Hand-over note after the visit to a solar cleaning contractor

The contractor cleans solar farms and large roofs with its own crews. It runs its machines all day, mends them in its own workshop and pays for every repair. It wants a tracked solar panel cleaning robot, steered by radio from beside the panels. We plan 200 a year.

What it must do:
- Clean a strip at least 950 mm wide in one pass, wet or dry, equally well forwards and backwards, since many rows are dead ends.
- Travel at 40 m/min.
- Work on wet glass sloping up to 15 degrees while dragging a hose that pulls back with 100 N, and stand still there without power.
- Cross 150 mm gaps between panel tables, and 10 mm steps and clamps.
- Keep the mean ground pressure under 15 kPa.
- Stop by itself at an edge and on loss of radio.

Limits:
- The van bay is 1,400 mm long, 1,350 mm wide and 380 mm high.
- At most 65 kg. Two people lift it, with 270 N each. The cleaning gear must come off without tools.
- A safety rope is tied on at two places; each must hold 800 N, lengthwise or sideways.
- Supply is 24 V, with six hours' work on a charge at a mean draw of 200 W. The crew swaps batteries on site.
- Water arrives at up to 6 bar through the crew's hose. It is trucked in, so use at most 6 L/min at 3 bar. The hose may hang on its connection with 30 N, and a snagged hose must let go.
- Dust, spray and sun, up to 50 °C. Electrical equipment to IP65.

We are a builder of special machines with turning, milling, sheet metal, welding, sawing, printing and coating in house. Our regular suppliers cast, forge, mould plastics and rubber, extrude, cut gears, wind springs and make circuit boards.

# The design

**What slope and hose ask of the tracks**

I estimate 51 kg: chassis 23, battery 8 and two brush modules of 10 each. I calculate with 57 kg, to leave room for growth. On 15 degrees that pulls downhill with 57 × 9.81 × sin 15° = 145 N. With the hose it makes 245 N, or 5.8 N m a track on a pulley of 47.7 mm pitch radius. A 150 W motor with a 20:1 planetary reducer gives 8.5 N m at 150 rpm. Thirty teeth of 10 mm pitch turn that into 45 m/min. The 0.5 N m motor brake holds 10 N m at the pulley, against 5.8 needed to stand still with the hose pulling.

**A brush at each end**

A single brush is lighter, but it cleans well in one direction only. Its 10 kg would sit 507 mm ahead of the middle and move the centre of mass forward by 10 × 507 / 47 = 108 mm. The track's last support is 202 mm ahead, so only 95 mm would remain, and the robot would tip into a 150 mm gap. Two brushes balance each other. Apart from their arms, hood screws, handles and cable fixings, both modules share one design, turned half round.

**Spreading the weight over the belt**

Track axles stand 405 mm apart. A bare belt would carry only under its pulleys, and a fixed slide under it would grind in grit. I use two acetal road wheels a side, on 6061 swing arms with one compression spring between them. The spring pushes with about 100 N; over levers of 32 and 48 mm that is 67 N a wheel, so the four carry about half the weight. Net of its drain grooves the tread touches over 2 × 65 × 405 mm, which gives 10.6 kPa.

**Keeping belt pull off the reducer**

Each drive is 180 mm long behind its face, and the faces are 320 mm apart, so two can't lie opposite each other. One drives at the front left, the other at the rear right. A turned hub carries a sealed 6002 bearing 2.5 mm from the belt's middle, and a separate shaft plugs onto the reducer's. At the 16 N m peak the 5 mm key presses on the aluminium pulley with 2,130 N over 22 mm², or 97 MPa. The idler slides in a slot under a jack screw.

**Brushes that float**

A powered lift would add a motor, a sensor and another thing to mend. Each module instead pivots on two pins and rests by its weight on two height screws; a panel frame lifts it and it falls back. Stops allow 20 mm each way at the roller. At the lowest setting the end plates still clear the glass by 19 mm. With two plungers pulled and its plug and tube off, a module slides out 11 mm and lifts away.

The roller is 1,100 mm long and 130 mm across. A motor in line with it would take the robot to 2 × (571 + 113) = 1,368 mm, wider than the van bay. So the motor lies behind the backbone and drives through a 1:1 roller chain at 300 rpm. Its rated 4.1 N m on an 18.4 mm sprocket radius pulls the chain with 223 N. One roller bearing is fixed and the other floats 1.5 mm each way, which takes up length errors. The steel stubs have 0.04 mm of press in their aluminium plugs; 30 degrees of warming loosens that by only 0.003 mm.

**Water from a hose that trails anywhere**

A rotary union on top carries a lance that rises 9 degrees over the hoods. With 30 N hanging and 100 N pulling at its end the pipe works at 104 MPa, about half of 304's yield. The coupler parts at 120 N. Each brush has its own valve and ten nozzles of 0.26 L/min. At the lowest setting each fan is still 120 mm wide, at 110 mm pitch.

**A frame that unbolts**

A welded frame would be stiff, but one bent member would scrap it. Mine is bolted: 20 × 40 profile beams, square rails, 6.35 mm side plates and a 2.28 mm folded pan. The rope pulls on the carry handles. Each foot is screwed through the fender into a 6.35 mm stainless bracket, bolted to plate and rail. Sideways, 400 N a foot at 70 mm above the bolts gives 28 N m, or 61 MPa across the bolt holes.

**Power and stopping**

The 25.9 V, 52 Ah pack holds 1,347 Wh. Four motors at their 15 A peak, with the small loads, draw 62 A from an 80 A supply. The stop button opens the contactor, closes the brakes and cuts the drivers' enable by wire, without any program. Drivers and control board share a sealed die-cast box; the pan around it drains.

**How 200 a year shapes the pieces**

That number doesn't carry moulds or dies for covers. Sheet is laser-cut and folded: 5052 for covers, 304 where pins and screws bear. This asks for inside radii of one thickness and relief beside bends. Beams are sawn from profile and drilled in jigs, pulleys cut from toothed bar, and shafts turned from 303. Bearings, chains, belts, motors, seals, valves and plugs are bought in standard sizes that the crew can order itself.

**Cables, assembly and service**

Finished leads are laid into two split glands and tied along the side plates; every motor, sensor and valve has a sealed plug. Pan and beams come first, then side plates with their drives, rails, fenders, wheels and belts, then electrics and lid. The brush modules are built aside and hooked on last. The battery lifts out under the lid. A roller is changed as a unit, with tools.

**Check against the brief**

What must change below isn't yet in the model that follows; gaps, edge stop and snagged hose hold up its release.

- Strip width: met, 1,100 mm (950 asked); both directions are served alike. How well it cleans, wet and dry, is to be tested.
- Speed: met, 45 m/min at rated speed (40 asked).
- Slope and hose: the brakes suffice, with 10 N m for 5.8. The motors keep 8.5 − 5.8 = 2.7 N m a track for brush drag and belt losses, which are to be measured. At 51 kg, grip needs a friction of (129 + 100) / 483 = 0.47 on wet glass, more with brush drag. To be tested; if it slips, the tread must change.
- Gaps: missed while the hose pulls. The tracks bridge 150 mm on the level, but uphill the hose pulls at 315 mm height, its 30 N hang 335 mm behind the middle and add 8 N to the pull, and the slope pulls at about 85 mm, my estimate. At 51 kg that moves the balance back by (108 × 315 + 29 × 335 + 129 × 85) / 512 = 107 mm. Backwards on the level, with the lance behind, it is 109 mm. A gap leaves 202 − 150 = 52 mm, so the tail drops. The axles must stand over 520 mm apart, as 260 − 150 = 110 mm spares too little on estimates; the measured balance sets how far. That takes a longer frame, with belts, lid and leads to be laid out anew. The manual has the union's end lead uphill, or the lance hangs 883 mm behind. The edge sensors also read such a gap as an edge, so the remote gets a crossing button: only while it is held do the tracks creep on, at 5 m/min. Even then they stop by themselves if the leading sensors find no new glass within 200 mm of where the old ended; a real edge is then still 322 − 200 = 122 mm ahead of the middle. That command is still to be written and tested.
- Steps: met for the chassis, with 15 mm free under the pan's screw heads. Bristles and wipers must bend over clamps, which is to be tested.
- Ground pressure: met, 10.6 kPa mean (limit 15).
- Edge stop: missed downhill at full speed. With a friction of 0.45 it slides 163 mm from full speed; the sensors look 322 mm ahead of the middle. That leaves little time to react, 0.2 s. A second set at the hoods' noses, about 600 mm ahead and with another plug for each module, must slow it first; stopped there, the roller 507 mm ahead would miss the last 93 mm of glass. The second set's brackets and leads are to be worked out and the stop tested; downhill speed may still need a limit.
- Radio loss: the drives lose power and the brakes close; to be tested.
- Size: met, 1,245 × 1,219 × 328 mm with the lance turned to the rear (bay 1,400 × 1,350 × 380). The longer tracks make it over 1,360 mm, which leaves under 40 mm for the sensors on both noses; the present ones' nuts take 24 mm each, so slimmer ones are needed.
- Mass: 51 to 57 kg (limit 65), to be weighed. At 57 kg each person lifts 280 N, just over the target, so the battery must come out first: 49 × 9.81 / 2 = 240 N. The handles are built for more.
- Tool-free removal: met. The rear handle leaves only 29 mm for fingers, 26 with the brush lowered; if a gloved hand doesn't fit, it must be moved.
- Rope: met by calculation, to be tested. Slid to one end of the bar, as by a lengthwise pull, the rope loads one bracket with most of the pull: up to 2 × 61 = 122 MPa. Brackets of 4.76 mm would reach 218 MPa there, where 304 yields. The fenders stand high enough to keep the thicker ones 4 mm above the belts.
- Running time: met with a new pack, 6.7 hours at 200 W. Once the pack has lost 11% of its capacity it falls short. Is the buyer content to replace it then? The mean draw is to be measured.
- Snagged hose: missed for slanting pulls, met for a pull along the lance, at 120 N. That is only 20 N above the working pull, so unwanted releases are to be tested. For slanting pulls the coupler must hang on a short hose, whose length and bend are to be worked out so that the coupler can't catch on the hoods.
- Water: met, 5.2 L/min at 3 bar (limit 6). A leak test at 6 bar follows, and the union's maker must confirm the 30 N side load with the hose's pull.
- IP65: met by each bought unit's rating; the assembled robot needs a spray test, and the electronics a run at 50 °C in full sun.

One trade-off stays: the four brush arms are four different pieces.

design.py (build123d, millimetres) builds the pieces and their assembly, and ends with product, the parts list, where each made piece names the folder of its shop programs. Its other words: bodies: what moves as one, the first standing still; joins: how the copies of a body hold; joints: a tree, each at 0 in the pose drawn; stops: copies that meet at the end of a range; couples: gears, screws, belts and cables; rolls: how it runs on the floor; springs: their two ends; cables: drawn only; order: each copy with the way it comes from, and how far; show: about six seconds of the product at work; along: threaded on before the wire is fixed; yearly: how many are made in a year; spec: the ratings, loads, sizes and flows of such a product; drives: what moves each axis; tolerances: datums, sizes and fits that matter, by piece. Part 1 of 5:

FILE: design.py
"""Tracked solar panel cleaning robot with a hooded roller brush across each end.

x runs toward the swivel end (front), y to the left, z up from the glass. The right running gear and the rear
brush module are the left and the front ones turned half round. In a module, x counts from the backbone's face.
"""
import math

from build123d import *


# ---------------------------------------------------------------- stock and threads
COVER_T = 1.52  # 5052 covers
PAN_T = 2.28  # 5052 floor pan
FENDER_T = 2.28  # 5052 fenders
SIDE_T = 6.35  # 6061 side plates
PLATE_T = 2.28  # 304 end plates and brackets
BRACKET_T = 3.04  # 304 hinge plates and swivel bracket
ARM_T = 4.76  # 304 brush arms
MOUNT_T = 6.35  # 304 mount plates and handle brackets
CHASSIS_T = 4.76  # 6061 equipment plate
RELIEF = 2.5  # notch beside a bend that ends inside a blank
NECK = 0.8  # a cut edge stands clear of the bend beside it
PITCH = {3: 0.5, 4: 0.7, 5: 0.8, 6: 1.0, 8: 1.25}
CLEAR = {3: 3.4, 4: 4.5, 5: 5.5, 6: 6.6, 8: 9.0}
CLINCH = {4: (5.4, 7.9, 2), 5: (6.4, 8.7, 2)}  # shank, body, height
BEARINGS = {6000: (10, 15.1, 26, 8), 6002: (15, 20.4, 32, 9), 6202: (15, 21.4, 35, 11)}
G14_D, G38_D, PIPE_PITCH = 13.157, 16.662, 1.337  # ISO 228 G1/4 and G3/8
FIT = 0.04  # play of a slip fit, off the shaft
METAL_PRESS, PLASTIC_PRESS, AXLE_PRESS = 0.02, 0.1, 0.03  # of a bearing in its seat, and of a road axle or a mount pin in its hole
JOURNAL_PRESS, JOURNAL_PLAY = 0.01, 0.02  # of a bearing on its shaft; each has one tight ring and one that slides
STUB_PRESS = 0.04  # of a steel stub in its aluminium plug; it stays tight at 50 C
LEAD = 0.5  # lead-in chamfer
EDGE_BREAK = 0.3  # brushed onto the cut edges of sheet that is too large to tumble

# ---------------------------------------------------------------- frame
FRAME_TOP = 110
BEAM_W, BEAM_H = 20, 40  # 20-series profile with 6 mm slots
SLOT_PITCH, SLOT_MOUTH, SLOT_LIP, SLOT_DEPTH, PORT_D, PORT_TAP = 20, 6.2, 1.8, 6.3, 4.2, 14
CORE = 14  # from the slotted face to the back of the core
BEAM_X, BEAM_Y = 270, 281  # inner face, end
BEAM_Z = FRAME_TOP - BEAM_H / 2
UPPER_Z, LOWER_Z = BEAM_Z + SLOT_PITCH / 2, BEAM_Z - SLOT_PITCH / 2
RAIL = 19.05
SIDE_Y = 168  # inner face of a side plate
SIDE_OUT, RAIL_IN = SIDE_Y + SIDE_T, SIDE_Y - RAIL
RAIL_Y = SIDE_Y - 9.5  # line of the rail's end screws
RAIL_TAP, RAIL_HOLES_X, RAIL_HOLES_IN = 19, (-30, -10, 10, 30), 8
FENDER_SCREWS_X, SIDE_SCREWS_X, HINGE_SCREWS_X = (-180, 180), (-235, 235), (200, 220)
PAN_Z, PAN_WALL_TOP, PAN_FLANGE_TOP, PAN_FLANGE_L = 18, 89, 40, 290
FLOOR = PAN_Z + PAN_T
PAN_SCREWS_X, PAN_SCREW_Z, WALL_SCREW_Y = (-130, 0, 130), 33, 105
DECK_X, DECK_UP, DECK_DOWN, DECK_SCREW_Y = 221, 134, 91, 75
DOWEL_D, DOWEL_L, DOWEL_Z = 3, 16, 16.5  # spring pins through a mount plate into the beam's end

# ---------------------------------------------------------------- lid and fenders
LID_FRONT, LID_REAR, LID_W, LID_TOP, LID_BOTTOM, LID_REAR_BOTTOM = 231, -290, 303, 140, 111.7, 122
HINGE_X, HINGE_Z, HINGE_EYE, HINGE_SWEEP = -279, 128, 6, 18  # the lid's rear end sweeps a ring between these radii
LATCH_Y, LATCH_Z, LATCH_STROKE, LATCH_PIN, LATCH_SLOT = 106, 124, 5, 4, (7, 5)
SEAL_W, SEAL_H, SEAL_L = 4, 2.5, 496
FENDER_TOP, FENDER_Y, FENDER_CREASE, FENDER_END, FENDER_TIP_Z = 119, 262, 220, 263, 106
FENDER_FLANGE_L, FENDER_FLANGE_Z, FENDER_NECK = 430, 92, 1.5  # the flange runs from crease to crease, and the tips stand clear of its bend
GRIP_X, GRIP_Y, GRIP_SPAN, GRIP_H, GRIP_SEAT = 15, 218, 180, 58, 23
ANCHOR_W, ANCHOR_Y, ANCHOR_BOTTOM = 80, 234, 76  # a steel bracket under each foot of a carry handle takes the safety rope's pull to the frame
ANCHOR_BOLT_X, ANCHOR_SCREW_Z = 22, 85  # two bolts through the rail, and a screw below it
ANCHORS_X = (-GRIP_SPAN / 2, GRIP_SPAN / 2)
ANCHOR_BOLTS_X = [x + s * ANCHOR_BOLT_X for x in ANCHORS_X for s in (-1, 1)]

# ---------------------------------------------------------------- running gear
AXLE_X, AXLE_Z, TRACK_Y = 202.5, 53, 223
BELT_W, BELT_PITCH, BELT_TOOTH, BELT_BACK, GUIDE_H = 75, 10, 2.5, 2, 6  # T10 x 1110 with a K10 guide
TEETH, PULLEY_D = 30, 93.6
GAP_W, GAP_DEPTH, GAP_ANGLE = 6.6, 3, 50  # DIN 7721 T10 gap
GROOVE_W, GROOVE_DEPTH = 11, 7  # for the belt's guide
PULLEY_Y = TRACK_Y - BELT_W / 2
RECESS_D, RECESS_DEPTH, FACE_D, FACE_DEPTH = 70, 50.5, 26, 3.5  # in the drive pulley
HUB_FLANGE_D, HUB_FLANGE_T, HUB_D, HUB_L, HUB_BORE, HUB_SEAT = 62, 8, 40, 74, 27, 56
MOTOR_Y = SIDE_Y - HUB_FLANGE_T
MOTOR_PILOT, MOTOR_PCD, MOTOR_SHAFT = 40, 52, 14  # 60 mm planetary flange
MOTOR_KEY_L, MOTOR_KEY_Z = 22, 17  # in the track gearmotor's shaft
CLIP_T, CLIP_GROOVE_D, CLIP_GROOVE_W = 1.2, 33.7, 1.3  # DIN 472 32
SHAFT_D, SLEEVE_D, SLEEVE_L = 15, 20, 11
SOCKET_D, SOCKET_START, SOCKET_DEPTH, SOCKET_SLOT, SOCKET_END, SHAFT_L = 24, 4.5, 28, 26, 41, 96.5
KEY_W, KEY_L, KEY_DEPTH, KEYWAY_TO, KEY_Z = 5, 16, 3, 9.8, 86  # DIN 6885 5 x 5
END_TAP = 15  # M6 in the end of each shaft and axle
INNER_SEAT, OUTER_SEAT, IDLER_SEAT, END_PLAY = 2, 3.5, 9.5, 0.7  # bearings below a wheel's faces
AXLE_END_Y, IDLER_END_Y = [PULLEY_Y + BELT_W - seat + END_PLAY for seat in (OUTER_SEAT, IDLER_SEAT)]
IDLER_SLACK, IDLER_TIGHT = 22, 3  # slackened, the belt's guide passes over both pulleys' rims
IDLER_FLANGE, IDLER_SPIGOT, IDLER_BORE = 31, 12, 8.5  # the hollow axle
CLAMP, CLAMP_REACH, JACK_TAP = (47, 25.4, 15.875), 34, 18  # the sliding nut behind the idler
BLOCK_X, BLOCK_SIZE, BLOCK_SCREW_Z, JACK_Y, JACK_NOTCH = -257.5, (RAIL, 38, RAIL), 12, 160, 13
ROAD_X, ROAD_D, ROAD_W, ROAD_GROOVE = 75, 60, 68, 4.5
ROAD_Z = AXLE_Z - PULLEY_D / 2 + BELT_TOOTH + ROAD_D / 2
ROAD_Y = PULLEY_Y + BELT_W - ROAD_W
ROAD_AXLE_D, ROAD_TAIL_Y = 10, SIDE_Y + 1
SWING_X, SWING_Z, SWING_T, SWING_UP, SWING_DOWN, BUSH_D, BUSH_FLANGE = 27, 48, 14.8, 6, 1.5, 12, 1
SWING_Y = SIDE_OUT + BUSH_FLANGE
SPRING_Z, SPRING_L, SPRING_FREE, SPRING_D, SPRING_WIRE, SPRING_COILS = 80, 40, 45.5, 14.5, 2.4, 9  # an eighth of the weight on each road wheel

# ---------------------------------------------------------------- corners and brush mounts
CORNER_L, CORNER_W, CORNER_H, CORNER_Y, CORNER_GAP = 62, 65, 38, 245.5, 1  # the gap to the beam is the room for a bend
CORNER_SCREW_Y, CORNER_TAIL, CORE_TAP = 13, 8, 15  # two screws from below hold cover and sensor in the beam's core
SENSOR_X, SENSOR_PROP_X, SENSOR_TOP, SENSOR_D = 322, 346, 91, 18
SENSOR_SHELF = FRAME_TOP - BEAM_H - COVER_T - PLATE_T
MOUNT_L = 83
PIVOT_X, PIVOT_Z, KNOB_R, STOP_X, STOP_DROP = 303, 92, 20, 40, 12.5  # knob and stop from the pivot
PIN_D, PIN_L, PIN_HEAD, PIN_HEAD_T = 10, 19, 13, 2
MOUNT_Y, ARM_PLAY = BEAM_Y + MOUNT_T, 0.5  # outer face of a mount plate
ARM_Y = MOUNT_Y + ARM_PLAY
HOOK, JAW, ARM_TOP, LOBE = 11, 5.5, 21, 30  # a module slides out by HOOK and lifts off; the arm's edges above and below the pivot
CATCH_SLOT, CATCH_PLAY = (13, 6.5), 0.3  # in the mount plate, for the arm's plunger
LID_THREAD, ARM_THREAD = 6.5, 4.5  # of the plungers
TAB_TOP, TAB_W, TAB_OUT, JACK_OUT, HEIGHT_SCREW_L = 23, 20, 24, 13.5, 35
FOOT_OUT, FOOT_SCREW_Y = 43, 315
MODULE_X = (412, 367)  # backbone face, front and rear
LIFT = (5.5, 7)  # degrees each way: 20 mm at the roller

# ---------------------------------------------------------------- brush module
BONE_Z, PLATE_Y = 82, 568.5  # middle of the backbone; inner face of an end plate
PLATE_OUT = PLATE_Y + PLATE_T
BONE_UP, BONE_LOW = BONE_Z + SLOT_PITCH / 2, BONE_Z - SLOT_PITCH / 2
HOOD_Y, HOOD_TOP, HOOD_WALL, HOOD_CREASE, HOOD_NOSE, HOOD_LIP, LEDGE_Z, HOOD_TAB_Z = 566, 177, 22, 177, 231, 86, 118, 80
HOOD_TABS = ((-371, 76), (-160, 70), (0, 86), (160, 70), (371, 76))  # middle, width
TAB_SCREWS_Y, SPARE_HOLE_Y = (-371, -160, 0, 160, 364), 378
HOOD_SCREW_Y, TOP_SCREW_X, WALL_SCREW_Z, NOSE_SCREW_Z = 559, (160, 98), 138, 100
FLANGE_L = 14  # flat part of the flanges under the hood
HAND_SLOT_END, HAND_SLOT_H = 164, 22
ROLLER_X, ROLLER_D, ROLLER_L, ROWS = 95, 130, 1100, 8
CORE_D, CORE_WALL, CORE_BORE = 50, 2.5, 46  # its ends are bored to H8 for the plugs
ROLLER_Z = ROLLER_D / 2
PLUG_L, PLUG_COLLAR, CROSS_PIN_D, CROSS_PIN_IN = 30, 3, 5, 18
PLUG_Y = ROLLER_L / 2 + PLUG_COLLAR
ROLLER_FLOAT, IDLE_HOLE = 1.5, 36  # the idle bearing passes its end plate and slides in its block each way, for the roller's and the backbone's lengths
RING_T, RING_GROOVE_D, RING_GROOVE_W = 1, 14.3, 1.1  # DIN 471 15
RING_Y = PLATE_OUT + BEARINGS[6202][3]
HOUSING, HOUSING_R, HOUSING_SCREWS, HOUSING_BORE = (58, 44, 14), 8, (44, 28), 29  # bearing block
CHAIN_PITCH, CHAIN_LINKS, SPROCKET_TEETH, SPROCKET_L, SPROCKET_T, SPROCKET_HUB = 9.525, 40, 12, 19, 5.3, 25  # ISO 606 06B-1
CHAIN_SPAN = (CHAIN_LINKS - SPROCKET_TEETH) / 2 * CHAIN_PITCH
CHAIN_R = CHAIN_PITCH / 2 / math.sin(math.pi / SPROCKET_TEETH)
DRIVE_Z, DRIVE_PILOT, DRIVE_PCD, DRIVE_SHAFT, DRIVE_L = 93, 26, 45, 12, 113  # brush gearmotor
DRIVE_KEY_W, DRIVE_KEY_DEPTH, DRIVE_KEY_Z = 4, 2.5, 20  # DIN 6885 4 x 4 in its shaft
KEYWAY_PLAY = 0.06  # a sprocket's keyway is D10, so an h9 key has 0.03 to 0.11 of play
DRIVE_SLACK, DRIVE_TIGHT = 1.5, 5.5  # its travel in the slots takes up 2.8% of the chain
DRIVE_X = ROLLER_X - math.sqrt(CHAIN_SPAN**2 - (DRIVE_Z - ROLLER_Z) ** 2)
SPROCKET_Y = PLATE_Y + SLEEVE_L
ROLLER_KEY_Y = SPROCKET_Y + SPROCKET_L / 2 - 0.5
BOX_BACK, BOX_FRONT, BOX_Y, BOX_TOP, BOX_BOTTOM, BOX_R = -72, -12, 450, 128, 70, 8  # motor cover
BOX_SCREW_X, BOX_FOOT_Y, DRIVE_GLAND = -18, 438, (-9, 485, 113)
KEEL_Z, CHIN_Z, SKID_AT, SKID_D, SKID_T = 38.5, 57, (210, 63), 20, 5  # lower edge of the end plates under the roller and at the nose
GUARD, GUARD_NOSE, SPACER_L = [(-69, 125), (-69, 61), (ROLLER_X, KEEL_Z), (168, 49), (168, 125)], 222, 35  # chain cover; its nose slopes in to the plate
GUARD_SCREWS = [(-62, 118), (-62, 68), (158, 57), (158, 116)]
BAR_W, BAR_H, BAR_BORE, BAR_Y, BAR_MOUTH, BAR_TAP = 12.7, 19, 6.8, 565, 10, 22  # spray bar
BAR_X, BAR_Z = HOOD_NOSE - COVER_T - PLATE_T - BAR_W / 2, 97
NOZZLES, NOZZLE_PITCH, NOZZLE_THREAD, NOZZLE_NUT = 10, 0.75, 6, 3.5  # their fans overlap with the brush fully lowered
NOZZLES_Y = [(i + 0.5 - NOZZLES / 2) * ROLLER_L / NOZZLES for i in range(NOZZLES)]
HANDLE_Y, HANDLE_SPAN, HANDLE_D = (68, 35), 180, 16  # front, rear
HANDLE_OUT, HANDLE_R = (64, 40), (26, 20)
HANDLE_SEAT, COUNTERBORE = BEAM_W - SLOT_DEPTH, 9.5  # a screw's head passes a slot's lips and bears on the profile's core
RIB_Y, RIB_CLIPS_X, RIB_CLIP_Z, RIB_CLIP_HOLE, RIB_CLIP_RISE = PLATE_Y - HOOD_SCREW_Y, (80, 132), 160, 4.8, 8  # the feed tube runs along the rib
INLET_Y = RIB_Y + PLATE_T + RIB_CLIP_RISE
LEAD_D, CLIPS_Y, TUBE_CLIP_Y, CLIP_GAP = 6, (145, 385), 50, 0.2  # a brush's cable, its clips on the rear backbone, and the feed tube's
TIES_Y, TIE_Z, TIE_BASE = (187, 370, 441), 108, 1.6  # the front brush's cable is tied along the hood's tabs
WIPER_TIP_X, WIPER_ROOT, WIPER_LIP, WIPER_Y = -4, 6, 3, PLATE_Y - 0.5  # the blade meets the glass with the bristles

# ---------------------------------------------------------------- water feed
SWIVEL_X, SWIVEL_D, SWIVEL_TOP, SWIVEL_SCREW_Y, PORT_Z = 274, 38, 234, 28, 219
HAT_TOP, HAT_W, HAT_L, HAT_FOOT, HAT_SCREW_Y, HAT_SCREWS_X = 165, 80, 42, 72, 60, (260, BEAM_X + BEAM_W / 2)
SWIVEL_BLOCK_Y, SWIVEL_BLOCK_R = DECK_SCREW_Y + 6, 2
LANCE_RISE, LANCE_L, LANCE_D, LANCE_BORE, LANCE_THREAD = 9, 525, 13.5, 5.5, 10  # heavy 1/4 inch pipe
PORT_FACE, PORT_THREAD, COUPLING_D, COUPLING_END, WATER_BORE = 16, 9, 19, 62, 7  # from the swivel's axis
SPIGOT_FLATS, SPIGOT_L, SPIGOT_SOCKET = 19.05, 16, 10  # the lance's hexagon
SPIGOT_THREAD, SPIGOT_RELIEF = 11, (14.8, 2.5)
LANCE_START = COUPLING_END + SPIGOT_L - SPIGOT_SOCKET
TUBE_D, WATER_BAR = 8, 6  # the highest supply pressure
WYE, WYE_TURN = (312, -98, 33), 226
VALVE_X, VALVES_Y, VALVE_Z, VALVE_TOP, VALVE_SCREW_X = 225, (-116, -139), 33, 72, 12

# ---------------------------------------------------------------- electrics
BATTERY_X, BATTERY, FOOT_H, STRAP_X, STRAP_W, STRAP_Z = -82, (160, 270, 106), 5, 46, 25, 33
TRAY_H, TRAY_FLARE, FLARE_ANGLE = 24, 6, 30  # the flared rim guides the battery in
WEBBING, SCOOP = (25, 170, 4), (60, 110, 12)  # the battery's handle and the finger room under it
TRAY_SCREWS, TRAY_FEET = [(i * 55, j * 80) for i in (-1, 1) for j in (-1, 1)], (110, 230)
BATTERY_Z, BATTERY_PLUG, POWER_THREAD, POWER_PLUG_L = FLOOR + COVER_T + FOOT_H, (90, 100), 30, 52
CASE_X, CASE, CASE_WALL, CASE_LID, CASE_POSTS = 83, (146, 222, 70), 2.5, 12, (132, 208)
CASE_BOSSES, BOSS_H = (50, 170), 5  # blind, so that no hole passes the seal
CHASSIS_TOP = FLOOR + CASE_WALL + BOSS_H + CHASSIS_T  # top of the equipment plate
DRIVERS_X, DRIVER, DRIVER_SCREWS, EAR_T = (125, 74), (48, 100, 28), (34, 110), 3.5  # for the front and the rear motors
GEAR_X, CONTACTOR_Y, RECEIVER_Y, FUSE_Y = 31, -42, 5, 60
CONTACTOR, RECEIVER, FUSE = (30, 30, 40), (26, 20, 14), (22, 44, 22)
BOARD_X, BOARD, BOARD_HOLES, BOARD_LIFT = 100, (96, 144, 1.6), (86, 132), 40
BOARD_PLUGS = {"J1": (-41, -9), "J2": (6, 64), "J3": (-12, 64), "J4": (15, -64), "J5": (-12, -64), "J6": (24, 64), "J7": (-26, -64),
               "J8": (-28, 64), "J9": (2, -64), "J10": (28, -64), "J11": (-41, 50), "J12": (41, 50), "J13": (-41, 16),
               "J15": (-29, 30), "J16": (-41, -52)}
ENTRY_X, ENTRY_Z, ENTRY_PITCH, ENTRY_D = 100, 56, 11, 50
MOTOR_LEAD_D = 8  # one jacket round a track motor's phases, Hall lines and brake pair
ENTRIES = ({"motor": (2, 0, MOTOR_LEAD_D), "brush": (1, 0, 6), "plus": (0, 0, 6), "minus": (0, 1, 6), "front": (2, 2, 4), "rear": (1, 2, 4), "alarm": (0, 2, 3)},
           {"motor": (1, 0, MOTOR_LEAD_D), "brush": (2, 0, 6), "switch": (0, 1, 4), "front": (3, 2, 4), "rear": (1, 2, 4),
            "valve 1": (2, 2, 3), "valve 2": (3, 1, 3), "antenna": (0, 2, 3)})  # column, row, cable
BUNDLE_X, BUNDLE_Z, BUNDLE_D = (-10, -120), 73, 16  # ties on the side plates
SOCKET_AT, SWITCH_AT, ANTENNA_AT = (-59, 56), (-85, 54), (256, -88)  # y, z in the front wall; x, y on the deck
SENSOR_WAY, FRONT_TUBE_WAY, REAR_TUBE_WAY = (138, 62), (-47, VALVE_Z), (-100, 58)  # y, z in the end walls
REAR_SOCKET_AT, ALARM_AT, ALARM_L = (100, 46), (50, 46), 28  # y, z in the rear wall
LEAD_STUB, LEAD_PLUG_Z, LEAD_PLUG_L = 6, 10.5, 15  # angled M8 plugs of sensors, valves, alarm and main switch
MOTOR_SOCKET, MOTOR_PLUG_L = (0, -40, -120), 36  # on a track gearmotor's cable box
GROMMET_D, BULKHEAD_D = 12, 14  # in the end walls; an M8 plug passes a grommet's hole
SWITCH_L, SOCKET_L, SHELL_THREAD, SHELL_L = 30, 19, 7, 34  # behind the end walls
GLAND_L = 10  # a plug's seal on its cable
SWITCH_STROKE, PLUG_OUT, ELBOW_DROP, INLET_RISE = 4, 40, 20, 10

X, Y, Z = Vector(1, 0, 0), Vector(0, 1, 0), Vector(0, 0, 1)
BASE = (Align.CENTER, Align.CENTER, Align.MIN)


# ================================================================ features
def at(x, y, z, axis=Z, x_dir=None):
    """A place whose +z points along axis."""
    return Plane((x, y, z), x_dir or (Y if abs(axis.X) > 0.9 else X), axis).location


def across(y):
    """The plane at y on which a sketch reads as (x, z); a negative extrusion runs toward +y."""
    return Plane.XZ.offset(-y)


def grid(length, width):
    return [(i * length / 2, j * width / 2) for i in (-1, 1) for j in (-1, 1)]


def bolt_circle(d):
    return grid(d / math.sqrt(2), d / math.sqrt(2))


def outline(corners):
    """A face through corners (x, y); a third number rounds the corner, a negative one chamfers it."""
    with BuildSketch() as sketch:
        Polygon(*[c[:2] for c in corners], align=None)
        for x, y, size in (c for c in corners if len(c) > 2):
            corner = sketch.vertices().sort_by_distance((x, y, 0))[0]
            if size > 0:
                fillet(corner, size)
            else:
                chamfer(corner, -size)
    return sketch.sketch


def half_section(corners):
    """The face to revolve about z, through corners (diameter, z)."""
    return Plane.XZ * outline([(c[0] / 2, *c[1:]) for c in corners])


def strip(points, t):
    """The section of a sheet that lies left of points, folded with an inside radius of one thickness."""
    ways = [(Vector(*b) - Vector(*a)).normalized() for a, b in zip(points, points[1:])]
    near, far = [], []
    for point, before, after in zip(points, ways[:1] + ways, ways + ways[-1:]):
        turn = before.cross(after).Z
        other = Vector(*point) + Z.cross(before + after) * (t / (1 + before.dot(after)))
        radii = [(), ()] if abs(turn) < 1e-6 else [(2 * t,), (t,)] if turn > 0 else [(t,), (2 * t,)]
        near.append((*point, *radii[0]))
        far.append((other.X, other.Y, *radii[1]))
    return outline(near + far[::-1])


def flange(middle, out, inside, width, t, leg, radius=None, wings=0):
    """A right-angle bend and its leg. It starts at middle on the sheet's inner face, heading out, and turns toward inside."""
    r, plane = radius or t, Plane(middle, out, out.cross(inside))
    with BuildPart() as part:
        with BuildSketch(plane):
            with Locations((0, r)):
                Circle(r + t)
                Circle(r, mode=Mode.SUBTRACT)
                Rectangle(r + t, r + t, align=(Align.MIN, Align.MAX), mode=Mode.INTERSECT)
        extrude(amount=width / 2, both=True)
        with Locations(plane.location * Pos(r, r)):
            Box(t, leg, width + 2 * wings, align=(Align.MIN, Align.MIN, Align.CENTER))
    return part.part


def tray(corners, t, depths, up):
    """A sheet with its outer face at z = 0 and a wall toward up on each side of its plan that has a depth, the corners nearly shut."""
    points = [Vector(*corner) for corner in corners]
    ways = [(b - a).normalized() for a, b in zip(points, points[1:] + points[:1])]
    turns = [math.tan(math.radians(before.get_angle(after)) / 2) for before, after in zip(ways[-1:] + ways, ways)]
    flat = [point + (Z.cross(way) + way * turn) * 2 * t for point, way, turn in zip(points, ways, turns)]
    with BuildPart() as part:
        extrude(outline([(p.X, p.Y) for p in flat]), t, dir=up)
        for i, (way, depth) in enumerate(zip(ways, depths)):
            a, b, turn = flat[i], flat[(i + 1) % len(flat)], min(turns[i], turns[(i + 1) % len(flat)])
            short, wings = (0, t * turn - 0.2) if turn > 0.5 else (t, 0)
            if depth:
                add(flange((a + b) / 2 + up * t, way.cross(Z), up, (b - a).length - short, t, depth - 2 * t, wings=wings))
    return part.part


def cut_edges(sheet):
    """The long edges where the two sides of a folded sheet meet its cut outline; round holes stay sharp."""
    sides, meeting, found = list(sheet.faces().sort_by(SortBy.AREA)[-2:]), {}, []
    for face in sheet.faces():
        for edge in face.edges():
            meeting.setdefault(edge, []).append(face)
    for side in sides:
        for edge in side.edges():
            beyond = next(face for face in meeting[edge] if face != side)
            if beyond.normal_at(edge @ 0.5).dot(side.normal_at(edge @ 0.5)) > 0.999:
                sides += [beyond] * (beyond not in sides)
            elif edge.length > 15 and not edge.is_closed:
                found.append(edge)
    return ShapeList(found)


def plan(length, width):
    """A rectangle's corners; its sides follow in the order +x, +y, -x, -y."""
    return [(length / 2, -width / 2), (length / 2, width / 2), (-length / 2, width / 2), (-length / 2, -width / 2)]


def holes(points, along, d, depth):
    with Locations(*[at(*p, along) for p in points]):
        Cylinder(d / 2, depth, align=BASE, mode=Mode.SUBTRACT)


def blind_holes(points, along, d, depth):
    """Holes that end in the point of a 118 degree drill."""
    holes(points, along, d, depth)
    with Locations(*[at(*p, along) * Pos(Z=depth) for p in points]):
        Cone(d / 2, 0, d / 2 / math.tan(math.radians(59)), align=BASE, mode=Mode.SUBTRACT)


def tapped_holes(points, along, m, depth):
    holes(points, along, m, depth)
    blind_holes(points, along, m - PITCH[m], depth + 3 * PITCH[m])


def hexagon(flats, z, height, mode=Mode.ADD):
    with BuildSketch(Plane.XY.offset(z)) as sketch:
        RegularPolygon(flats / 2, 6, major_radius=False)
    extrude(sketch.sketch, height, mode=mode)


def keyseat(z, shaft=SHAFT_D, width=KEY_W, depth=KEY_DEPTH):
    with BuildSketch(Plane((shaft / 2 - depth, 0, z), Z, X)) as sketch:
        SlotOverall(KEY_L, width)
    extrude(sketch.sketch, width, mode=Mode.SUBTRACT)


def swing_slot(centre, pin, pin_d, play, start, end):
    """An arc slot about centre whose ends stop a pin that swings from start to end degrees."""
    arm = Vector(*pin) - Vector(*centre)
    angle, less = math.degrees(math.atan2(arm.Y, arm.X)), math.degrees(play / 2 / arm.length)
    with BuildSketch() as sketch:
        with BuildLine() as line:
            CenterArc(centre, arm.length, angle + start + less, end - start - 2 * less)
        SlotArc(line.edges()[0], pin_d + play)
    return sketch.sketch


def t_slot(x, y, way):
    """A 6 mm slot that opens at (x, y) and runs in toward way degrees."""
    half = [(-1, SLOT_MOUTH / 2), (SLOT_LIP, SLOT_MOUTH / 2), (SLOT_LIP, 5.5), (3.4, 5.5), (SLOT_DEPTH, 2.8)]
    return Location((x, y), way) * outline(half + [(a, -b) for a, b in half[::-1]])


def beam_section():
    """20 x 40 profile, slotted on one face and closed on the other three."""
    back, top = BEAM_W - SLOT_LIP, BEAM_H / 2 - SLOT_LIP
    room = [(SLOT_LIP, 2.7), (4.1, 2.7), (7.5, 6.1), (CORE, 6.1), (CORE, top), (back, top)]
    with BuildSketch() as sketch:
        add(outline([(x, y, 0.5) for x, y in ((0, -BEAM_H / 2), (BEAM_W, -BEAM_H / 2), (BEAM_W, BEAM_H / 2), (0, BEAM_H / 2))]))
        add(outline(room + [(a, -b) for a, b in room[::-1]]), mode=Mode.SUBTRACT)
        for y in (-SLOT_PITCH / 2, SLOT_PITCH / 2):
            add(t_slot(0, y, 0), mode=Mode.SUBTRACT)
            with Locations((BEAM_W / 2, y)):
                Circle(PORT_D / 2, mode=Mode.SUBTRACT)
    return sketch.sketch


def backbone_section():
    """20 x 40 profile with six slots."""
    room = [(SLOT_LIP, 2.7), (4.1, 2.7), (7.5, 6.1)]
    room += [(BEAM_W - a, b) for a, b in room[::-1]]
    with BuildSketch() as sketch:
        add(outline([(x, y, 0.5) for x, y in ((0, -BEAM_H / 2), (BEAM_W, -BEAM_H / 2), (BEAM_W, BEAM_H / 2), (0, BEAM_H / 2))]))
        add(outline(room + [(a, -b) for a, b in room[::-1]]), mode=Mode.SUBTRACT)
        for s in (-1, 1):
            y = s * SLOT_PITCH / 2
            add([t_slot(0, y, 0), t_slot(BEAM_W, y, 180), t_slot(BEAM_W / 2, s * BEAM_H / 2, -90 * s)], mode=Mode.SUBTRACT)
            with Locations((BEAM_W / 2, y)):
                Circle(PORT_D / 2, mode=Mode.SUBTRACT)
    return sketch.sketch


def tap_ports(y):
    for s in (-1, 1):
        holes([(BEAM_W / 2, s * y, z * SLOT_PITCH / 2) for z in (-1, 1)], Y * -s, 5, PORT_TAP)


def pulley_gaps():
    """The gaps of a T10 toothed bar."""
    r, slope = PULLEY_D / 2, math.tan(math.radians(GAP_ANGLE / 2))
    half = [(r - GAP_DEPTH, GAP_W / 2 - GAP_DEPTH * slope), (r + 1, GAP_W / 2 + slope)]
    with BuildSketch() as gaps:
        with PolarLocations(0, TEETH):
            Polygon(*[(x, -y) for x, y in half], *half[::-1], align=None)
    return gaps.sketch


def grooved_rim(d, width, middle, depth):
    """Corners of a wheel's rim with the groove for the belt's guide."""
    a, b, root = middle - GROOVE_W / 2, middle + GROOVE_W / 2, d - 2 * depth
    return [(d, 0, -LEAD), (d, a), (root, a), (root, b), (d, b), (d, width, -LEAD)]


def bearing_bore(number, width, press, sunk):
    """Corners of a wheel's bore, from the outer face in: two seats with a shoulder between them."""
    _, _, outside, wide = BEARINGS[number]
    seat, outer, inner = outside - press, width - sunk - wide, INNER_SEAT + wide
    return [(seat, width, -LEAD), (seat, outer), (outside - 4, outer), (outside - 4, inner), (seat, inner), (seat, 0, -LEAD)]


# ================================================================ frame
def make_beam(front):
    """Origin: middle of the slotted face, which looks into the chassis."""
    upper = SLOT_PITCH / 2
    with BuildPart() as part:
        extrude(Plane.XZ * beam_section(), BEAM_Y, both=True)
        tap_ports(BEAM_Y)
        for s in (-1, 1):
            blind_holes([(BEAM_W / 2, s * BEAM_Y, i * DOWEL_Z) for i in (-1, 1)], Y * -s, DOWEL_D, DOWEL_L - MOUNT_T + 1)
        holes([(BEAM_W, s * RAIL_Y, upper) for s in (-1, 1)], -X, COUNTERBORE, BEAM_W - CORE - 1)
        holes([(BEAM_W, s * RAIL_Y, upper) for s in (-1, 1)], -X, CLEAR[5], BEAM_W)
        holes([(BEAM_W / 2, s * CORNER_Y + i * CORNER_SCREW_Y, -BEAM_H / 2) for s in (-1, 1) for i in (-1, 1)], Z, 5, CORE_TAP)
        if front:
            holes([(BEAM_W / 2, s * HAT_SCREW_Y, BEAM_H / 2) for s in (-1, 1)], -Z, 5, CORE_TAP)
    return part.part


def make_front_beam():
    return make_beam(True)


def make_rear_beam():
    return make_beam(False)


def make_side_rail():
    """Origin: middle of the upper outer edge."""
    z = UPPER_Z - FRAME_TOP
    with BuildPart() as part:
        Box(2 * BEAM_X, RAIL, RAIL, align=(Align.CENTER, Align.MAX, Align.MAX))
        for s in (-1, 1):
            tapped_holes([(s * BEAM_X, RAIL_Y - SIDE_Y, z)], X * -s, 5, RAIL_TAP)
        holes([(x, 0, z) for x in (*SIDE_SCREWS_X, *HINGE_SCREWS_X, *(-x for x in HINGE_SCREWS_X))], -Y, 5, RAIL)
        holes([(x, 0, z) for x in FENDER_SCREWS_X], -Y, CLEAR[5], RAIL)
        holes([(x, 0, z) for x in ANCHOR_BOLTS_X], -Y, CLEAR[6], RAIL)
        holes([(x, -RAIL_HOLES_IN, 0) for x in RAIL_HOLES_X], -Z, CLEAR[5], RAIL)
    return part.part


def make_side_plate(brushed=True):
    """The drive is at +x. Origin: in line with the inner face, level with the glass at the robot's middle."""
    with BuildPart() as part:
        with BuildSketch(Plane.XZ):
            add(outline([(-BEAM_X, PAN_Z, 8), (BEAM_X, PAN_Z, 8), (BEAM_X, FRAME_TOP), (-BEAM_X, FRAME_TOP)]))
            with Locations((AXLE_X, AXLE_Z)):
                Circle(HUB_D / 2 + 0.15, mode=Mode.SUBTRACT)
                with Locations(*bolt_circle(MOTOR_PCD)):
                    Circle(CLEAR[5] / 2, mode=Mode.SUBTRACT)
            with Locations((-AXLE_X + (IDLER_SLACK - IDLER_TIGHT) / 2, AXLE_Z)):
                SlotCenterToCenter(IDLER_SLACK + IDLER_TIGHT, IDLER_SPIGOT + 0.4, mode=Mode.SUBTRACT)
            add(swing_slot((SWING_X, SWING_Z), (ROAD_X, ROAD_Z), ROAD_AXLE_D, 0.8, -SWING_DOWN, SWING_UP), mode=Mode.SUBTRACT)
            add(swing_slot((-SWING_X, SWING_Z), (-ROAD_X, ROAD_Z), ROAD_AXLE_D, 0.8, -SWING_UP, SWING_DOWN), mode=Mode.SUBTRACT)
            with Locations(*[(x, UPPER_Z) for x in FENDER_SCREWS_X + SIDE_SCREWS_X], *[(BLOCK_X, AXLE_Z + s * BLOCK_SCREW_Z) for s in (-1, 1)]):
                Circle(CLEAR[5] / 2, mode=Mode.SUBTRACT)
            with Locations(*[(x, UPPER_Z) for x in ANCHOR_BOLTS_X], *[(x, ANCHOR_SCREW_Z) for x in ANCHORS_X]):
                Circle(CLEAR[6] / 2, mode=Mode.SUBTRACT)
            with Locations(*[(x, PAN_SCREW_Z) for x in PAN_SCREWS_X]):
                Circle(5 / 2, mode=Mode.SUBTRACT)
            with Locations((SWING_X, SWING_Z), (-SWING_X, SWING_Z)):
                Circle(8 / 2, mode=Mode.SUBTRACT)
        extrude(amount=-SIDE_T)
        if brushed:
            chamfer([edge for side in part.faces().sort_by(SortBy.AREA)[-2:] for edge in side.outer_wire().edges()], EDGE_BREAK)
    return part.part


def make_floor_pan(brushed=True):
    """Origin: under the middle of the floor."""
    t, length, width = PAN_T, 2 * BEAM_X - 4 * PAN_T, 2 * SIDE_Y - 4 * PAN_T
    wall = lambda s, ways: [(s * BEAM_X, y, z - PAN_Z) for y, z in ways]
    with BuildPart() as part:
        Box(length, width - 2 * NECK, t, align=BASE)
        Box(PAN_FLANGE_L, width, t, align=BASE)
        for s in (-1, 1):
            add(flange((s * length / 2, 0, t), X * s, Z, width - 2 * NECK, t, PAN_WALL_TOP - PAN_Z - 2 * t))
            add(flange((0, s * width / 2, t), Y * s, Z, PAN_FLANGE_L, t, PAN_FLANGE_TOP - PAN_Z - 2 * t))
        for s in (-1, 1):
            holes([(x, s * SIDE_Y, PAN_SCREW_Z - PAN_Z) for x in PAN_SCREWS_X], Y * -s, CLEAR[5], t)
            holes(wall(s, [(-WALL_SCREW_Y, LOWER_Z), (WALL_SCREW_Y, LOWER_Z)]), X * -s, CLEAR[5], t)
            holes(wall(s, [(side * SENSOR_WAY[0], SENSOR_WAY[1]) for side in (-1, 1)]), X * -s, GROMMET_D, t)
            with BuildSketch(Plane.YZ.offset(s * BEAM_X)):  # a key reaches the track's jack screw from outside
                with Locations((-s * SIDE_Y, AXLE_Z - PAN_Z)):
                    SlotCenterToCenter(2 * (SIDE_Y - JACK_Y), JACK_NOTCH)
            extrude(amount=-s * t, mode=Mode.SUBTRACT)
        holes(wall(1, [SOCKET_AT]), -X, 16.3, t)
        holes(wall(1, [(y, VALVE_Z) for y in VALVES_Y]), -X, GROMMET_D, t)
        holes(wall(1, [FRONT_TUBE_WAY]), -X, BULKHEAD_D + 0.5, t)
        holes(wall(1, [SWITCH_AT]), -X, 12.3, t)
        holes(wall(-1, [REAR_TUBE_WAY]), X, BULKHEAD_D + 0.5, t)
        holes(wall(-1, [REAR_SOCKET_AT, ALARM_AT]), X, 16.3, t)
        holes([(CASE_X + x, y, 0) for x, y in grid(*CASE_POSTS)] + [(BATTERY_X + x, y, 0) for x, y in TRAY_SCREWS], Z, CLEAR[5], t)
        holes([(VALVE_X + s * VALVE_SCREW_X, y, 0) for s in (-1, 1) for y in VALVES_Y], Z, CLEAR[4], t)
        if brushed:
            chamfer(cut_edges(part.part), EDGE_BREAK)
    return part.part


def make_deck():
    """The shelf ahead of the lid, with the wall that its plungers catch in. Origin: middle of the front beam's upper inner edge."""
    t, rear = COVER_T, DECK_X - BEAM_X
    with BuildPart() as part:
        section = strip([(rear, DECK_UP - FRAME_TOP), (rear, -t), (-t, -t), (-t, DECK_DOWN - FRAME_TOP)], t)
        extrude(Plane.XZ * section, RAIL_IN - 0.5, both=True)
        with BuildSketch(Plane.YZ.offset(rear)):  # the seals lift the pins against the slots' upper edges
            with Locations(*[(s * LATCH_Y, LATCH_Z - FRAME_TOP + (LATCH_PIN - LATCH_SLOT[1]) / 2 + 0.05) for s in (-1, 1)]):
                SlotOverall(*LATCH_SLOT)
        extrude(amount=t, mode=Mode.SUBTRACT)
        holes([(0, s * DECK_SCREW_Y, UPPER_Z - FRAME_TOP) for s in (-1, 1)], -X, CLEAR[5], t)
        holes([(HAT_SCREWS_X[0] - BEAM_X, s * HAT_SCREW_Y, 0) for s in (-1, 1)], -Z, CLEAR[5], t)
        holes([(ANTENNA_AT[0] - BEAM_X, ANTENNA_AT[1], 0)], -Z, 6.4, t)
    return part.part


def make_swivel_block():
    """Takes the swivel bracket's rear screws under the deck. Origin: the deck's."""
    with BuildPart() as part:
        with BuildSketch(Plane.XZ):
            with Locations((-COVER_T - RAIL / 2, -COVER_T - RAIL / 2)):
                RectangleRounded(RAIL, RAIL, SWIVEL_BLOCK_R)
        extrude(amount=SWIVEL_BLOCK_Y, both=True)
        holes([(-COVER_T, s * DECK_SCREW_Y, UPPER_Z - FRAME_TOP) for s in (-1, 1)], -X, CLEAR[5], RAIL)
        holes([(HAT_SCREWS_X[0] - BEAM_X, s * HAT_SCREW_Y, -COVER_T) for s in (-1, 1)], -Z, 5, RAIL)
    return part.part


def make_lid():
    """Origin: middle of the top."""
    length, skirt = LID_FRONT - LID_REAR, LID_TOP - LID_BOTTOM
    with BuildPart() as part:
        add(tray(plan(length, LID_W), COVER_T, (skirt, skirt, LID_TOP - LID_REAR_BOTTOM, skirt), -Z))
        heel = outline([(-length / 2, -skirt), (-length / 2 + 8, -skirt), (-length / 2, -skirt + 8)])  # clears the beam as the lid opens
        extrude(Plane.XZ * heel, LID_W, both=True, mode=Mode.SUBTRACT)
        holes([(HINGE_X - LID_REAR - length / 2, -LID_W / 2, HINGE_Z - LID_TOP)], Y, 6.3, LID_W)
        holes([(length / 2, s * LATCH_Y, LATCH_Z - LID_TOP) for s in (-1, 1)], -X, 8.2, COVER_T)
    return part.part


def make_hinge_plate():
    """A gooseneck on the rail."""
    eye, neck, crown = HINGE_EYE, 2, LID_TOP - COVER_T - 1 - HINGE_Z
    heel, toe, top = -BEAM_X - HINGE_X + 1, -HINGE_SCREWS_X[0] - HINGE_X + 10, FRAME_TOP - HINGE_Z
    with BuildPart() as part:
        with BuildSketch():
            add(outline([(-eye, eye, 5), (-eye, -eye, 5), (eye, -eye, 5), (eye, neck, 1.5), (HINGE_SWEEP, neck, 1.5), (HINGE_SWEEP, top + 6), (heel, top), (heel, top - 18, 3),
                         (toe, top - 18, 3), (toe, top, 3), (40, top, 6), (28, crown, 6), (6, crown, 6), (2, eye)]))
            Circle(5 / 2, mode=Mode.SUBTRACT)
            with Locations(*[(-x - HINGE_X, UPPER_Z - HINGE_Z) for x in HINGE_SCREWS_X]):
                Circle(CLEAR[5] / 2, mode=Mode.SUBTRACT)
        extrude(amount=BRACKET_T)
    return part.part


def make_fender(grip_x, brushed):
    """Origin: middle of the inner edge of the top."""
    t, drop = FENDER_T, FENDER_TIP_Z - FENDER_TOP
    with BuildPart() as part:
        section = strip([(FENDER_END, drop), (FENDER_CREASE, 0), (-FENDER_CREASE, 0), (-FENDER_END, drop)], t)
        extrude(across(FENDER_Y - SIDE_OUT) * section, FENDER_Y - SIDE_OUT - 2 * t - FENDER_NECK, dir=-Y)
        with Locations((0, 2 * t, -t)):
            Box(FENDER_FLANGE_L, FENDER_NECK, t, align=(Align.CENTER, Align.MIN, Align.MIN))
        add(flange((0, 2 * t, -t), -Y, -Z, FENDER_FLANGE_L, t, FENDER_TOP - FENDER_FLANGE_Z - 2 * t))
        with BuildSketch(Plane.XZ):  # the flange reaches down behind the handle's brackets
            with Locations(*[(x, ANCHOR_BOTTOM - FENDER_TOP) for x in ANCHORS_X]):
                RectangleRounded(ANCHOR_W, UPPER_Z - ANCHOR_BOTTOM, 4, align=(Align.CENTER, Align.MIN))
        extrude(amount=-t)
        holes([(x, 0, UPPER_Z - FENDER_TOP) for x in FENDER_SCREWS_X], Y, CLINCH[5][0], t)
        holes([(x, 0, UPPER_Z - FENDER_TOP) for x in ANCHOR_BOLTS_X] + [(x, 0, ANCHOR_SCREW_Z - FENDER_TOP) for x in ANCHORS_X], Y, CLEAR[6], t)
        holes([(grip_x + x, GRIP_Y - SIDE_OUT, 0) for x in ANCHORS_X], -Z, CLEAR[6], t)
        if brushed:
            chamfer(cut_edges(part.part), EDGE_BREAK)
    return part.part


def make_left_fender(brushed=True):
    return make_fender(GRIP_X, brushed)


def make_right_fender(brushed=True):
    return make_fender(-GRIP_X, brushed)


def make_handle_bracket():
    """Lies in the angle of a fender, tapped for the foot of the left or the right handle and for its bolts. Origin: middle of its outer corner."""
    t, top, back = MOUNT_T, FENDER_TOP - FENDER_T, SIDE_OUT + FENDER_T
    with BuildPart() as part:
        extrude(Plane.YZ * strip([(ANCHOR_Y - back, 0), (0, 0), (0, ANCHOR_BOTTOM - top)], t), ANCHOR_W / 2, both=True)
        fillet(part.edges().filter_by(Axis.Z).group_by(Axis.Y)[-1], 10)
        fillet(part.edges().filter_by(Axis.Y).group_by(Axis.Z)[0], 4)
        holes([(s * GRIP_X, GRIP_Y - back, 0) for s in (-1, 1)], -Z, 6, t)
        holes([(s * ANCHOR_BOLT_X, 0, UPPER_Z - top) for s in (-1, 1)] + [(0, 0, ANCHOR_SCREW_Z - top)], Y, 6, t)
    return part.part


def make_corner_cover():
    """Origin: middle of the top."""
    t, back = COVER_T, -CORNER_L / 2
    screw = back - CORNER_GAP - BEAM_W / 2
    with BuildPart() as part:
        add(tray(plan(CORNER_L, CORNER_W), t, (CORNER_H, CORNER_H, BEAM_H - t, CORNER_H), -Z))
        add(flange((back, 0, t - BEAM_H), -Z, -X, CORNER_W - 2 * t - 0.4, t, back - t - screw + CORNER_TAIL))
        holes([(screw, s * CORNER_SCREW_Y, -BEAM_H) for s in (-1, 1)], -Z, CLEAR[5], t)
    return part.part


def make_sensor_bracket():
    """With its two screws out, it drops from the cover with its sensor and plug."""
    t, screw = PLATE_T, BEAM_X + BEAM_W / 2
    prop = SENSOR_PROP_X - screw
    with BuildPart() as part:
        extrude(Plane.XZ * strip([(-CORNER_TAIL, 0), (prop, 0), (prop, FRAME_TOP - COVER_T - SENSOR_SHELF)], t), CORNER_SCREW_Y + CORNER_TAIL, both=True)
        holes([(0, s * CORNER_SCREW_Y, 0) for s in (-1, 1)], Z, CLEAR[5], t)
        holes([(SENSOR_X - screw, 0, 0)], Z, SENSOR_D + 0.5, t)
    return part.part


def make_mount_plate():
    """Origin: the brush pivot. The plunger's pin runs along the far flank of the slot and keeps the arm hooked on."""
    with BuildPart() as part:
        with BuildSketch():
            with Locations((BEAM_X + MOUNT_L / 2 - PIVOT_X, BEAM_Z - PIVOT_Z)):
                RectangleRounded(MOUNT_L, BEAM_H, 3)
            for d, z in ((CLEAR[5], SLOT_PITCH / 2), (DOWEL_D, DOWEL_Z)):
                with Locations(*[(BEAM_X + BEAM_W / 2 - PIVOT_X, BEAM_Z - PIVOT_Z + s * z) for s in (-1, 1)]):
                    Circle(d / 2, mode=Mode.SUBTRACT)
            with Locations((0, 0), (STOP_X, -STOP_DROP)):
                Circle(PIN_D / 2, mode=Mode.SUBTRACT)
            with Locations((KNOB_R + CATCH_PLAY + (LATCH_PIN - CATCH_SLOT[1]) / 2, 0)):
                SlotOverall(*CATCH_SLOT, rotation=90, mode=Mode.SUBTRACT)
        extrude(amount=MOUNT_T)
    return part.part


def make_mount_pin():
    """Pivot and stop of a brush arm, pressed through the mount plate from behind. z = 0 is the plate's outer face."""
    tight, slip, head = PIN_D + AXLE_PRESS, PIN_D - FIT, -MOUNT_T - PIN_HEAD_T
    with BuildPart() as part:
        revolve(half_section([(0, head), (PIN_HEAD, head, -0.3), (PIN_HEAD, -MOUNT_T), (tight, -MOUNT_T), (tight, -0.5), (slip, 0), (slip, PIN_L, -1), (0, PIN_L)]), Axis.Z)
    return part.part

def make_swivel_bracket():
    """Origin: on the beam's top, under the swivel."""
    t, leg, top = BRACKET_T, HAT_W / 2 - BRACKET_T, HAT_TOP - FRAME_TOP - BRACKET_T
    with BuildPart() as part:
        extrude(Plane.YZ * strip([(-HAT_FOOT, 0), (-leg, 0), (-leg, top), (leg, top), (leg, 0), (HAT_FOOT, 0)], t), HAT_L / 2, both=True)
        corners = part.edges().filter_by(Axis.Z).group_by(Axis.Y)
        fillet(corners[0] + corners[-1], 5)
        holes([(x - SWIVEL_X, s * HAT_SCREW_Y, 0) for x in HAT_SCREWS_X for s in (-1, 1)], Z, CLEAR[5], t)
        holes([(0, s * SWIVEL_SCREW_Y, top) for s in (-1, 1)], Z, CLINCH[5][0], t)
        holes([(0, 0, top)], Z, 20.5, t)
    return part.part


def make_lance():
    """Pipe with a G1/4 thread at its tip; its root keeps the whole wall, and is TIG welded all round into the spigot."""
    b = LANCE_L - LANCE_THREAD - 4
    with BuildPart() as part:
        revolve(half_section([(LANCE_BORE, 0), (LANCE_D, 0), (LANCE_D, b - 1), (G14_D, b), (G14_D, LANCE_L, -1), (LANCE_BORE, LANCE_L)]), Axis.Z)
    return part.part


def spigot_corners():
    """The turned outline of the lance's spigot, with the chamfers of its hexagon; z = 0 is its shoulder."""
    (neck, relief), floor, socket, face = SPIGOT_RELIEF, SPIGOT_L - SPIGOT_SOCKET, LANCE_D + 0.1, SPIGOT_FLATS - 0.5
    return [(WATER_BORE, -SPIGOT_THREAD), (G38_D, -SPIGOT_THREAD, -1), (G38_D, -relief), (neck, -relief), (neck, 0), (face, 0), (face + 4, 1),
            (face + 4, SPIGOT_L - 1), (face, SPIGOT_L), (socket, SPIGOT_L, -0.3), (socket, floor), (WATER_BORE, floor)]


def make_lance_spigot():
    """A G3/8 nipple from hexagon bar; it is stronger in bending than the pipe."""
    with BuildPart() as part:
        revolve(half_section(spigot_corners()), Axis.Z)
        hexagon(SPIGOT_FLATS, -SPIGOT_THREAD, SPIGOT_THREAD + SPIGOT_L, Mode.INTERSECT)
    return part.part


def make_battery_tray():
    """Four walls with a flared rim."""
    t, rim = COVER_T, TRAY_H + TRAY_FLARE / math.tan(math.radians(FLARE_ANGLE))
    length, width = BATTERY[0] + 2 * t + 1, BATTERY[1] + 2 * t + 1
    with BuildPart() as part:
        for plane, span, run in ((Plane.XZ, length, width), (Plane.YZ, width, length)):
            half = [(span / 2, 0), (span / 2, TRAY_H), (span / 2 + TRAY_FLARE, rim)]
            extrude(plane * strip([(-a, z) for a, z in half[::-1]] + half, t), run / 2 - 2 * t, both=True)
        with BuildSketch(Plane.XZ):
            with Locations((STRAP_X, STRAP_Z - FLOOR)):
                SlotOverall(STRAP_W + 5, 4)
            with Locations((STRAP_X, TRAY_H - RELIEF)):
                Rectangle(STRAP_W + 5, rim, align=(Align.CENTER, Align.MIN))
        extrude(amount=width, both=True, mode=Mode.SUBTRACT)
        holes([(x, y, 0) for x, y in TRAY_SCREWS], Z, CLINCH[5][0], t)
    return part.part


def gear_screws():
    """x, y of the M4 screws that hold drivers, contactor, receiver and fuse holder on the equipment plate."""
    small = [(GEAR_X, y + s * (size[1] / 2 + 5)) for y, size in ((CONTACTOR_Y, CONTACTOR), (RECEIVER_Y, RECEIVER), (FUSE_Y, FUSE)) for s in (-1, 1)]
    return [(middle + x, y) for middle in DRIVERS_X for x, y in grid(*DRIVER_SCREWS)] + small


def make_equipment_plate():
    """Carries the electrics and spreads the drivers' heat into the enclosure."""
    with BuildPart() as part:
        with BuildSketch():
            RectangleRounded(CASE[0] - 10, CASE[1] - 28, 5)
            for d, points in ((CLEAR[4], grid(*CASE_BOSSES)), (4, [(x - CASE_X, y) for x, y in gear_screws()]), (3, [(BOARD_X - CASE_X + x, y) for x, y in grid(*BOARD_HOLES)])):
                with Locations(*points):
                    Circle(d / 2, mode=Mode.SUBTRACT)
        extrude(amount=CHASSIS_T)
    return part.part


def make_control_board():
    with BuildPart() as part:
        with BuildSketch():
            Rectangle(*BOARD[:2])
            with Locations(*grid(*BOARD_HOLES)):
                Circle(3.2 / 2, mode=Mode.SUBTRACT)
        extrude(amount=BOARD[2])
    return part.part


# ================================================================ running gear
def make_drive_hub():
    """Pilots the gearmotor at z = 0 and carries the shaft's bearing under the middle of the belt, between a shoulder and a circlip."""
    _, _, seat, wide = BEARINGS[6002]
    clip = HUB_SEAT + wide
    with BuildPart() as part:
        revolve(half_section([(MOTOR_PILOT, 0, -LEAD), (HUB_FLANGE_D, 0, -LEAD), (HUB_FLANGE_D, HUB_FLANGE_T, -LEAD), (HUB_D, HUB_FLANGE_T), (HUB_D, HUB_L, -1),
                              (seat, HUB_L, -LEAD), (seat, clip + CLIP_GROOVE_W), (CLIP_GROOVE_D, clip + CLIP_GROOVE_W), (CLIP_GROOVE_D, clip), (seat, clip),
                              (seat, HUB_SEAT), (HUB_BORE, HUB_SEAT), (HUB_BORE, 3.5), (MOTOR_PILOT, 3.5)]), Axis.Z)
        holes([(x, y, 0) for x, y in bolt_circle(MOTOR_PCD)], Z, CLEAR[5], HUB_FLANGE_T)
    return part.part


def make_drive_shaft():
    """Its slotted socket takes the gearmotor's shaft and key. z counts from the gearmotor's face."""
    journal, tight = HUB_SEAT + BEARINGS[6002][3], SHAFT_D + JOURNAL_PRESS
    with BuildPart() as part:
        revolve(half_section([(0, SOCKET_START), (SOCKET_D, SOCKET_START, -LEAD), (SOCKET_D, SOCKET_END, -LEAD), (SLEEVE_D, SOCKET_END), (SLEEVE_D, HUB_SEAT), (tight, HUB_SEAT),
                              (tight, journal - 1), (SHAFT_D - FIT, journal), (SHAFT_D - FIT, SHAFT_L, -LEAD), (0, SHAFT_L)]), Axis.Z)
        blind_holes([(0, 0, SOCKET_START)], Z, MOTOR_SHAFT, SOCKET_DEPTH)
        tapped_holes([(0, 0, SHAFT_L)], -Z, 6, END_TAP)
        with BuildSketch(Plane((MOTOR_SHAFT / 2 - 1, 0, SOCKET_START), Z, X)):
            SlotOverall(2 * SOCKET_SLOT, KEY_W + FIT)
        extrude(amount=SOCKET_D, mode=Mode.SUBTRACT)
        keyseat(KEY_Z)
    return part.part


def make_shaft_sleeve():
    """Clamps a bearing's inner ring."""
    with BuildPart() as part:
        revolve(half_section([(SHAFT_D, 0, -0.3), (SLEEVE_D, 0, -LEAD), (SLEEVE_D, SLEEVE_L, -LEAD), (SHAFT_D, SLEEVE_L, -0.3)]), Axis.Z)
    return part.part


def make_drive_pulley():
    face = BELT_W - FACE_DEPTH
    with BuildPart() as part:
        revolve(half_section([*grooved_rim(PULLEY_D, BELT_W, BELT_W / 2, GROOVE_DEPTH), (FACE_D, BELT_W, -LEAD), (FACE_D, face), (SHAFT_D, face),
                              (SHAFT_D, RECESS_DEPTH, -LEAD), (RECESS_D, RECESS_DEPTH, 2), (RECESS_D, 0, -LEAD)]), Axis.Z)
        extrude(pulley_gaps(), BELT_W, dir=Z, mode=Mode.SUBTRACT)
        Box(KEYWAY_TO, KEY_W + FIT, BELT_W, align=(Align.MIN, Align.CENTER, Align.MIN), mode=Mode.SUBTRACT)
    return part.part


def make_idler_pulley():
    with BuildPart() as part:
        revolve(half_section(grooved_rim(PULLEY_D, BELT_W, BELT_W / 2, GROOVE_DEPTH) + bearing_bore(6002, BELT_W, METAL_PRESS, IDLER_SEAT)), Axis.Z)
        extrude(pulley_gaps(), BELT_W, dir=Z, mode=Mode.SUBTRACT)
    return part.part


def make_idler_axle():
    """A through bolt clamps it from outside. z counts from the side plate's outer face."""
    d, shoulder, end, spigot = BEARINGS[6002][0] - JOURNAL_PLAY, PULLEY_Y + INNER_SEAT - SIDE_OUT, IDLER_END_Y - SIDE_OUT, -5.5
    with BuildPart() as part:
        revolve(half_section([(IDLER_BORE, spigot), (IDLER_SPIGOT, spigot, -LEAD), (IDLER_SPIGOT, 0), (IDLER_FLANGE, 0, -LEAD), (IDLER_FLANGE, 8, -LEAD), (SLEEVE_D, 8, 1),
                              (SLEEVE_D, shoulder), (d, shoulder), (d, end, -LEAD), (IDLER_BORE, end)]), Axis.Z)
    return part.part
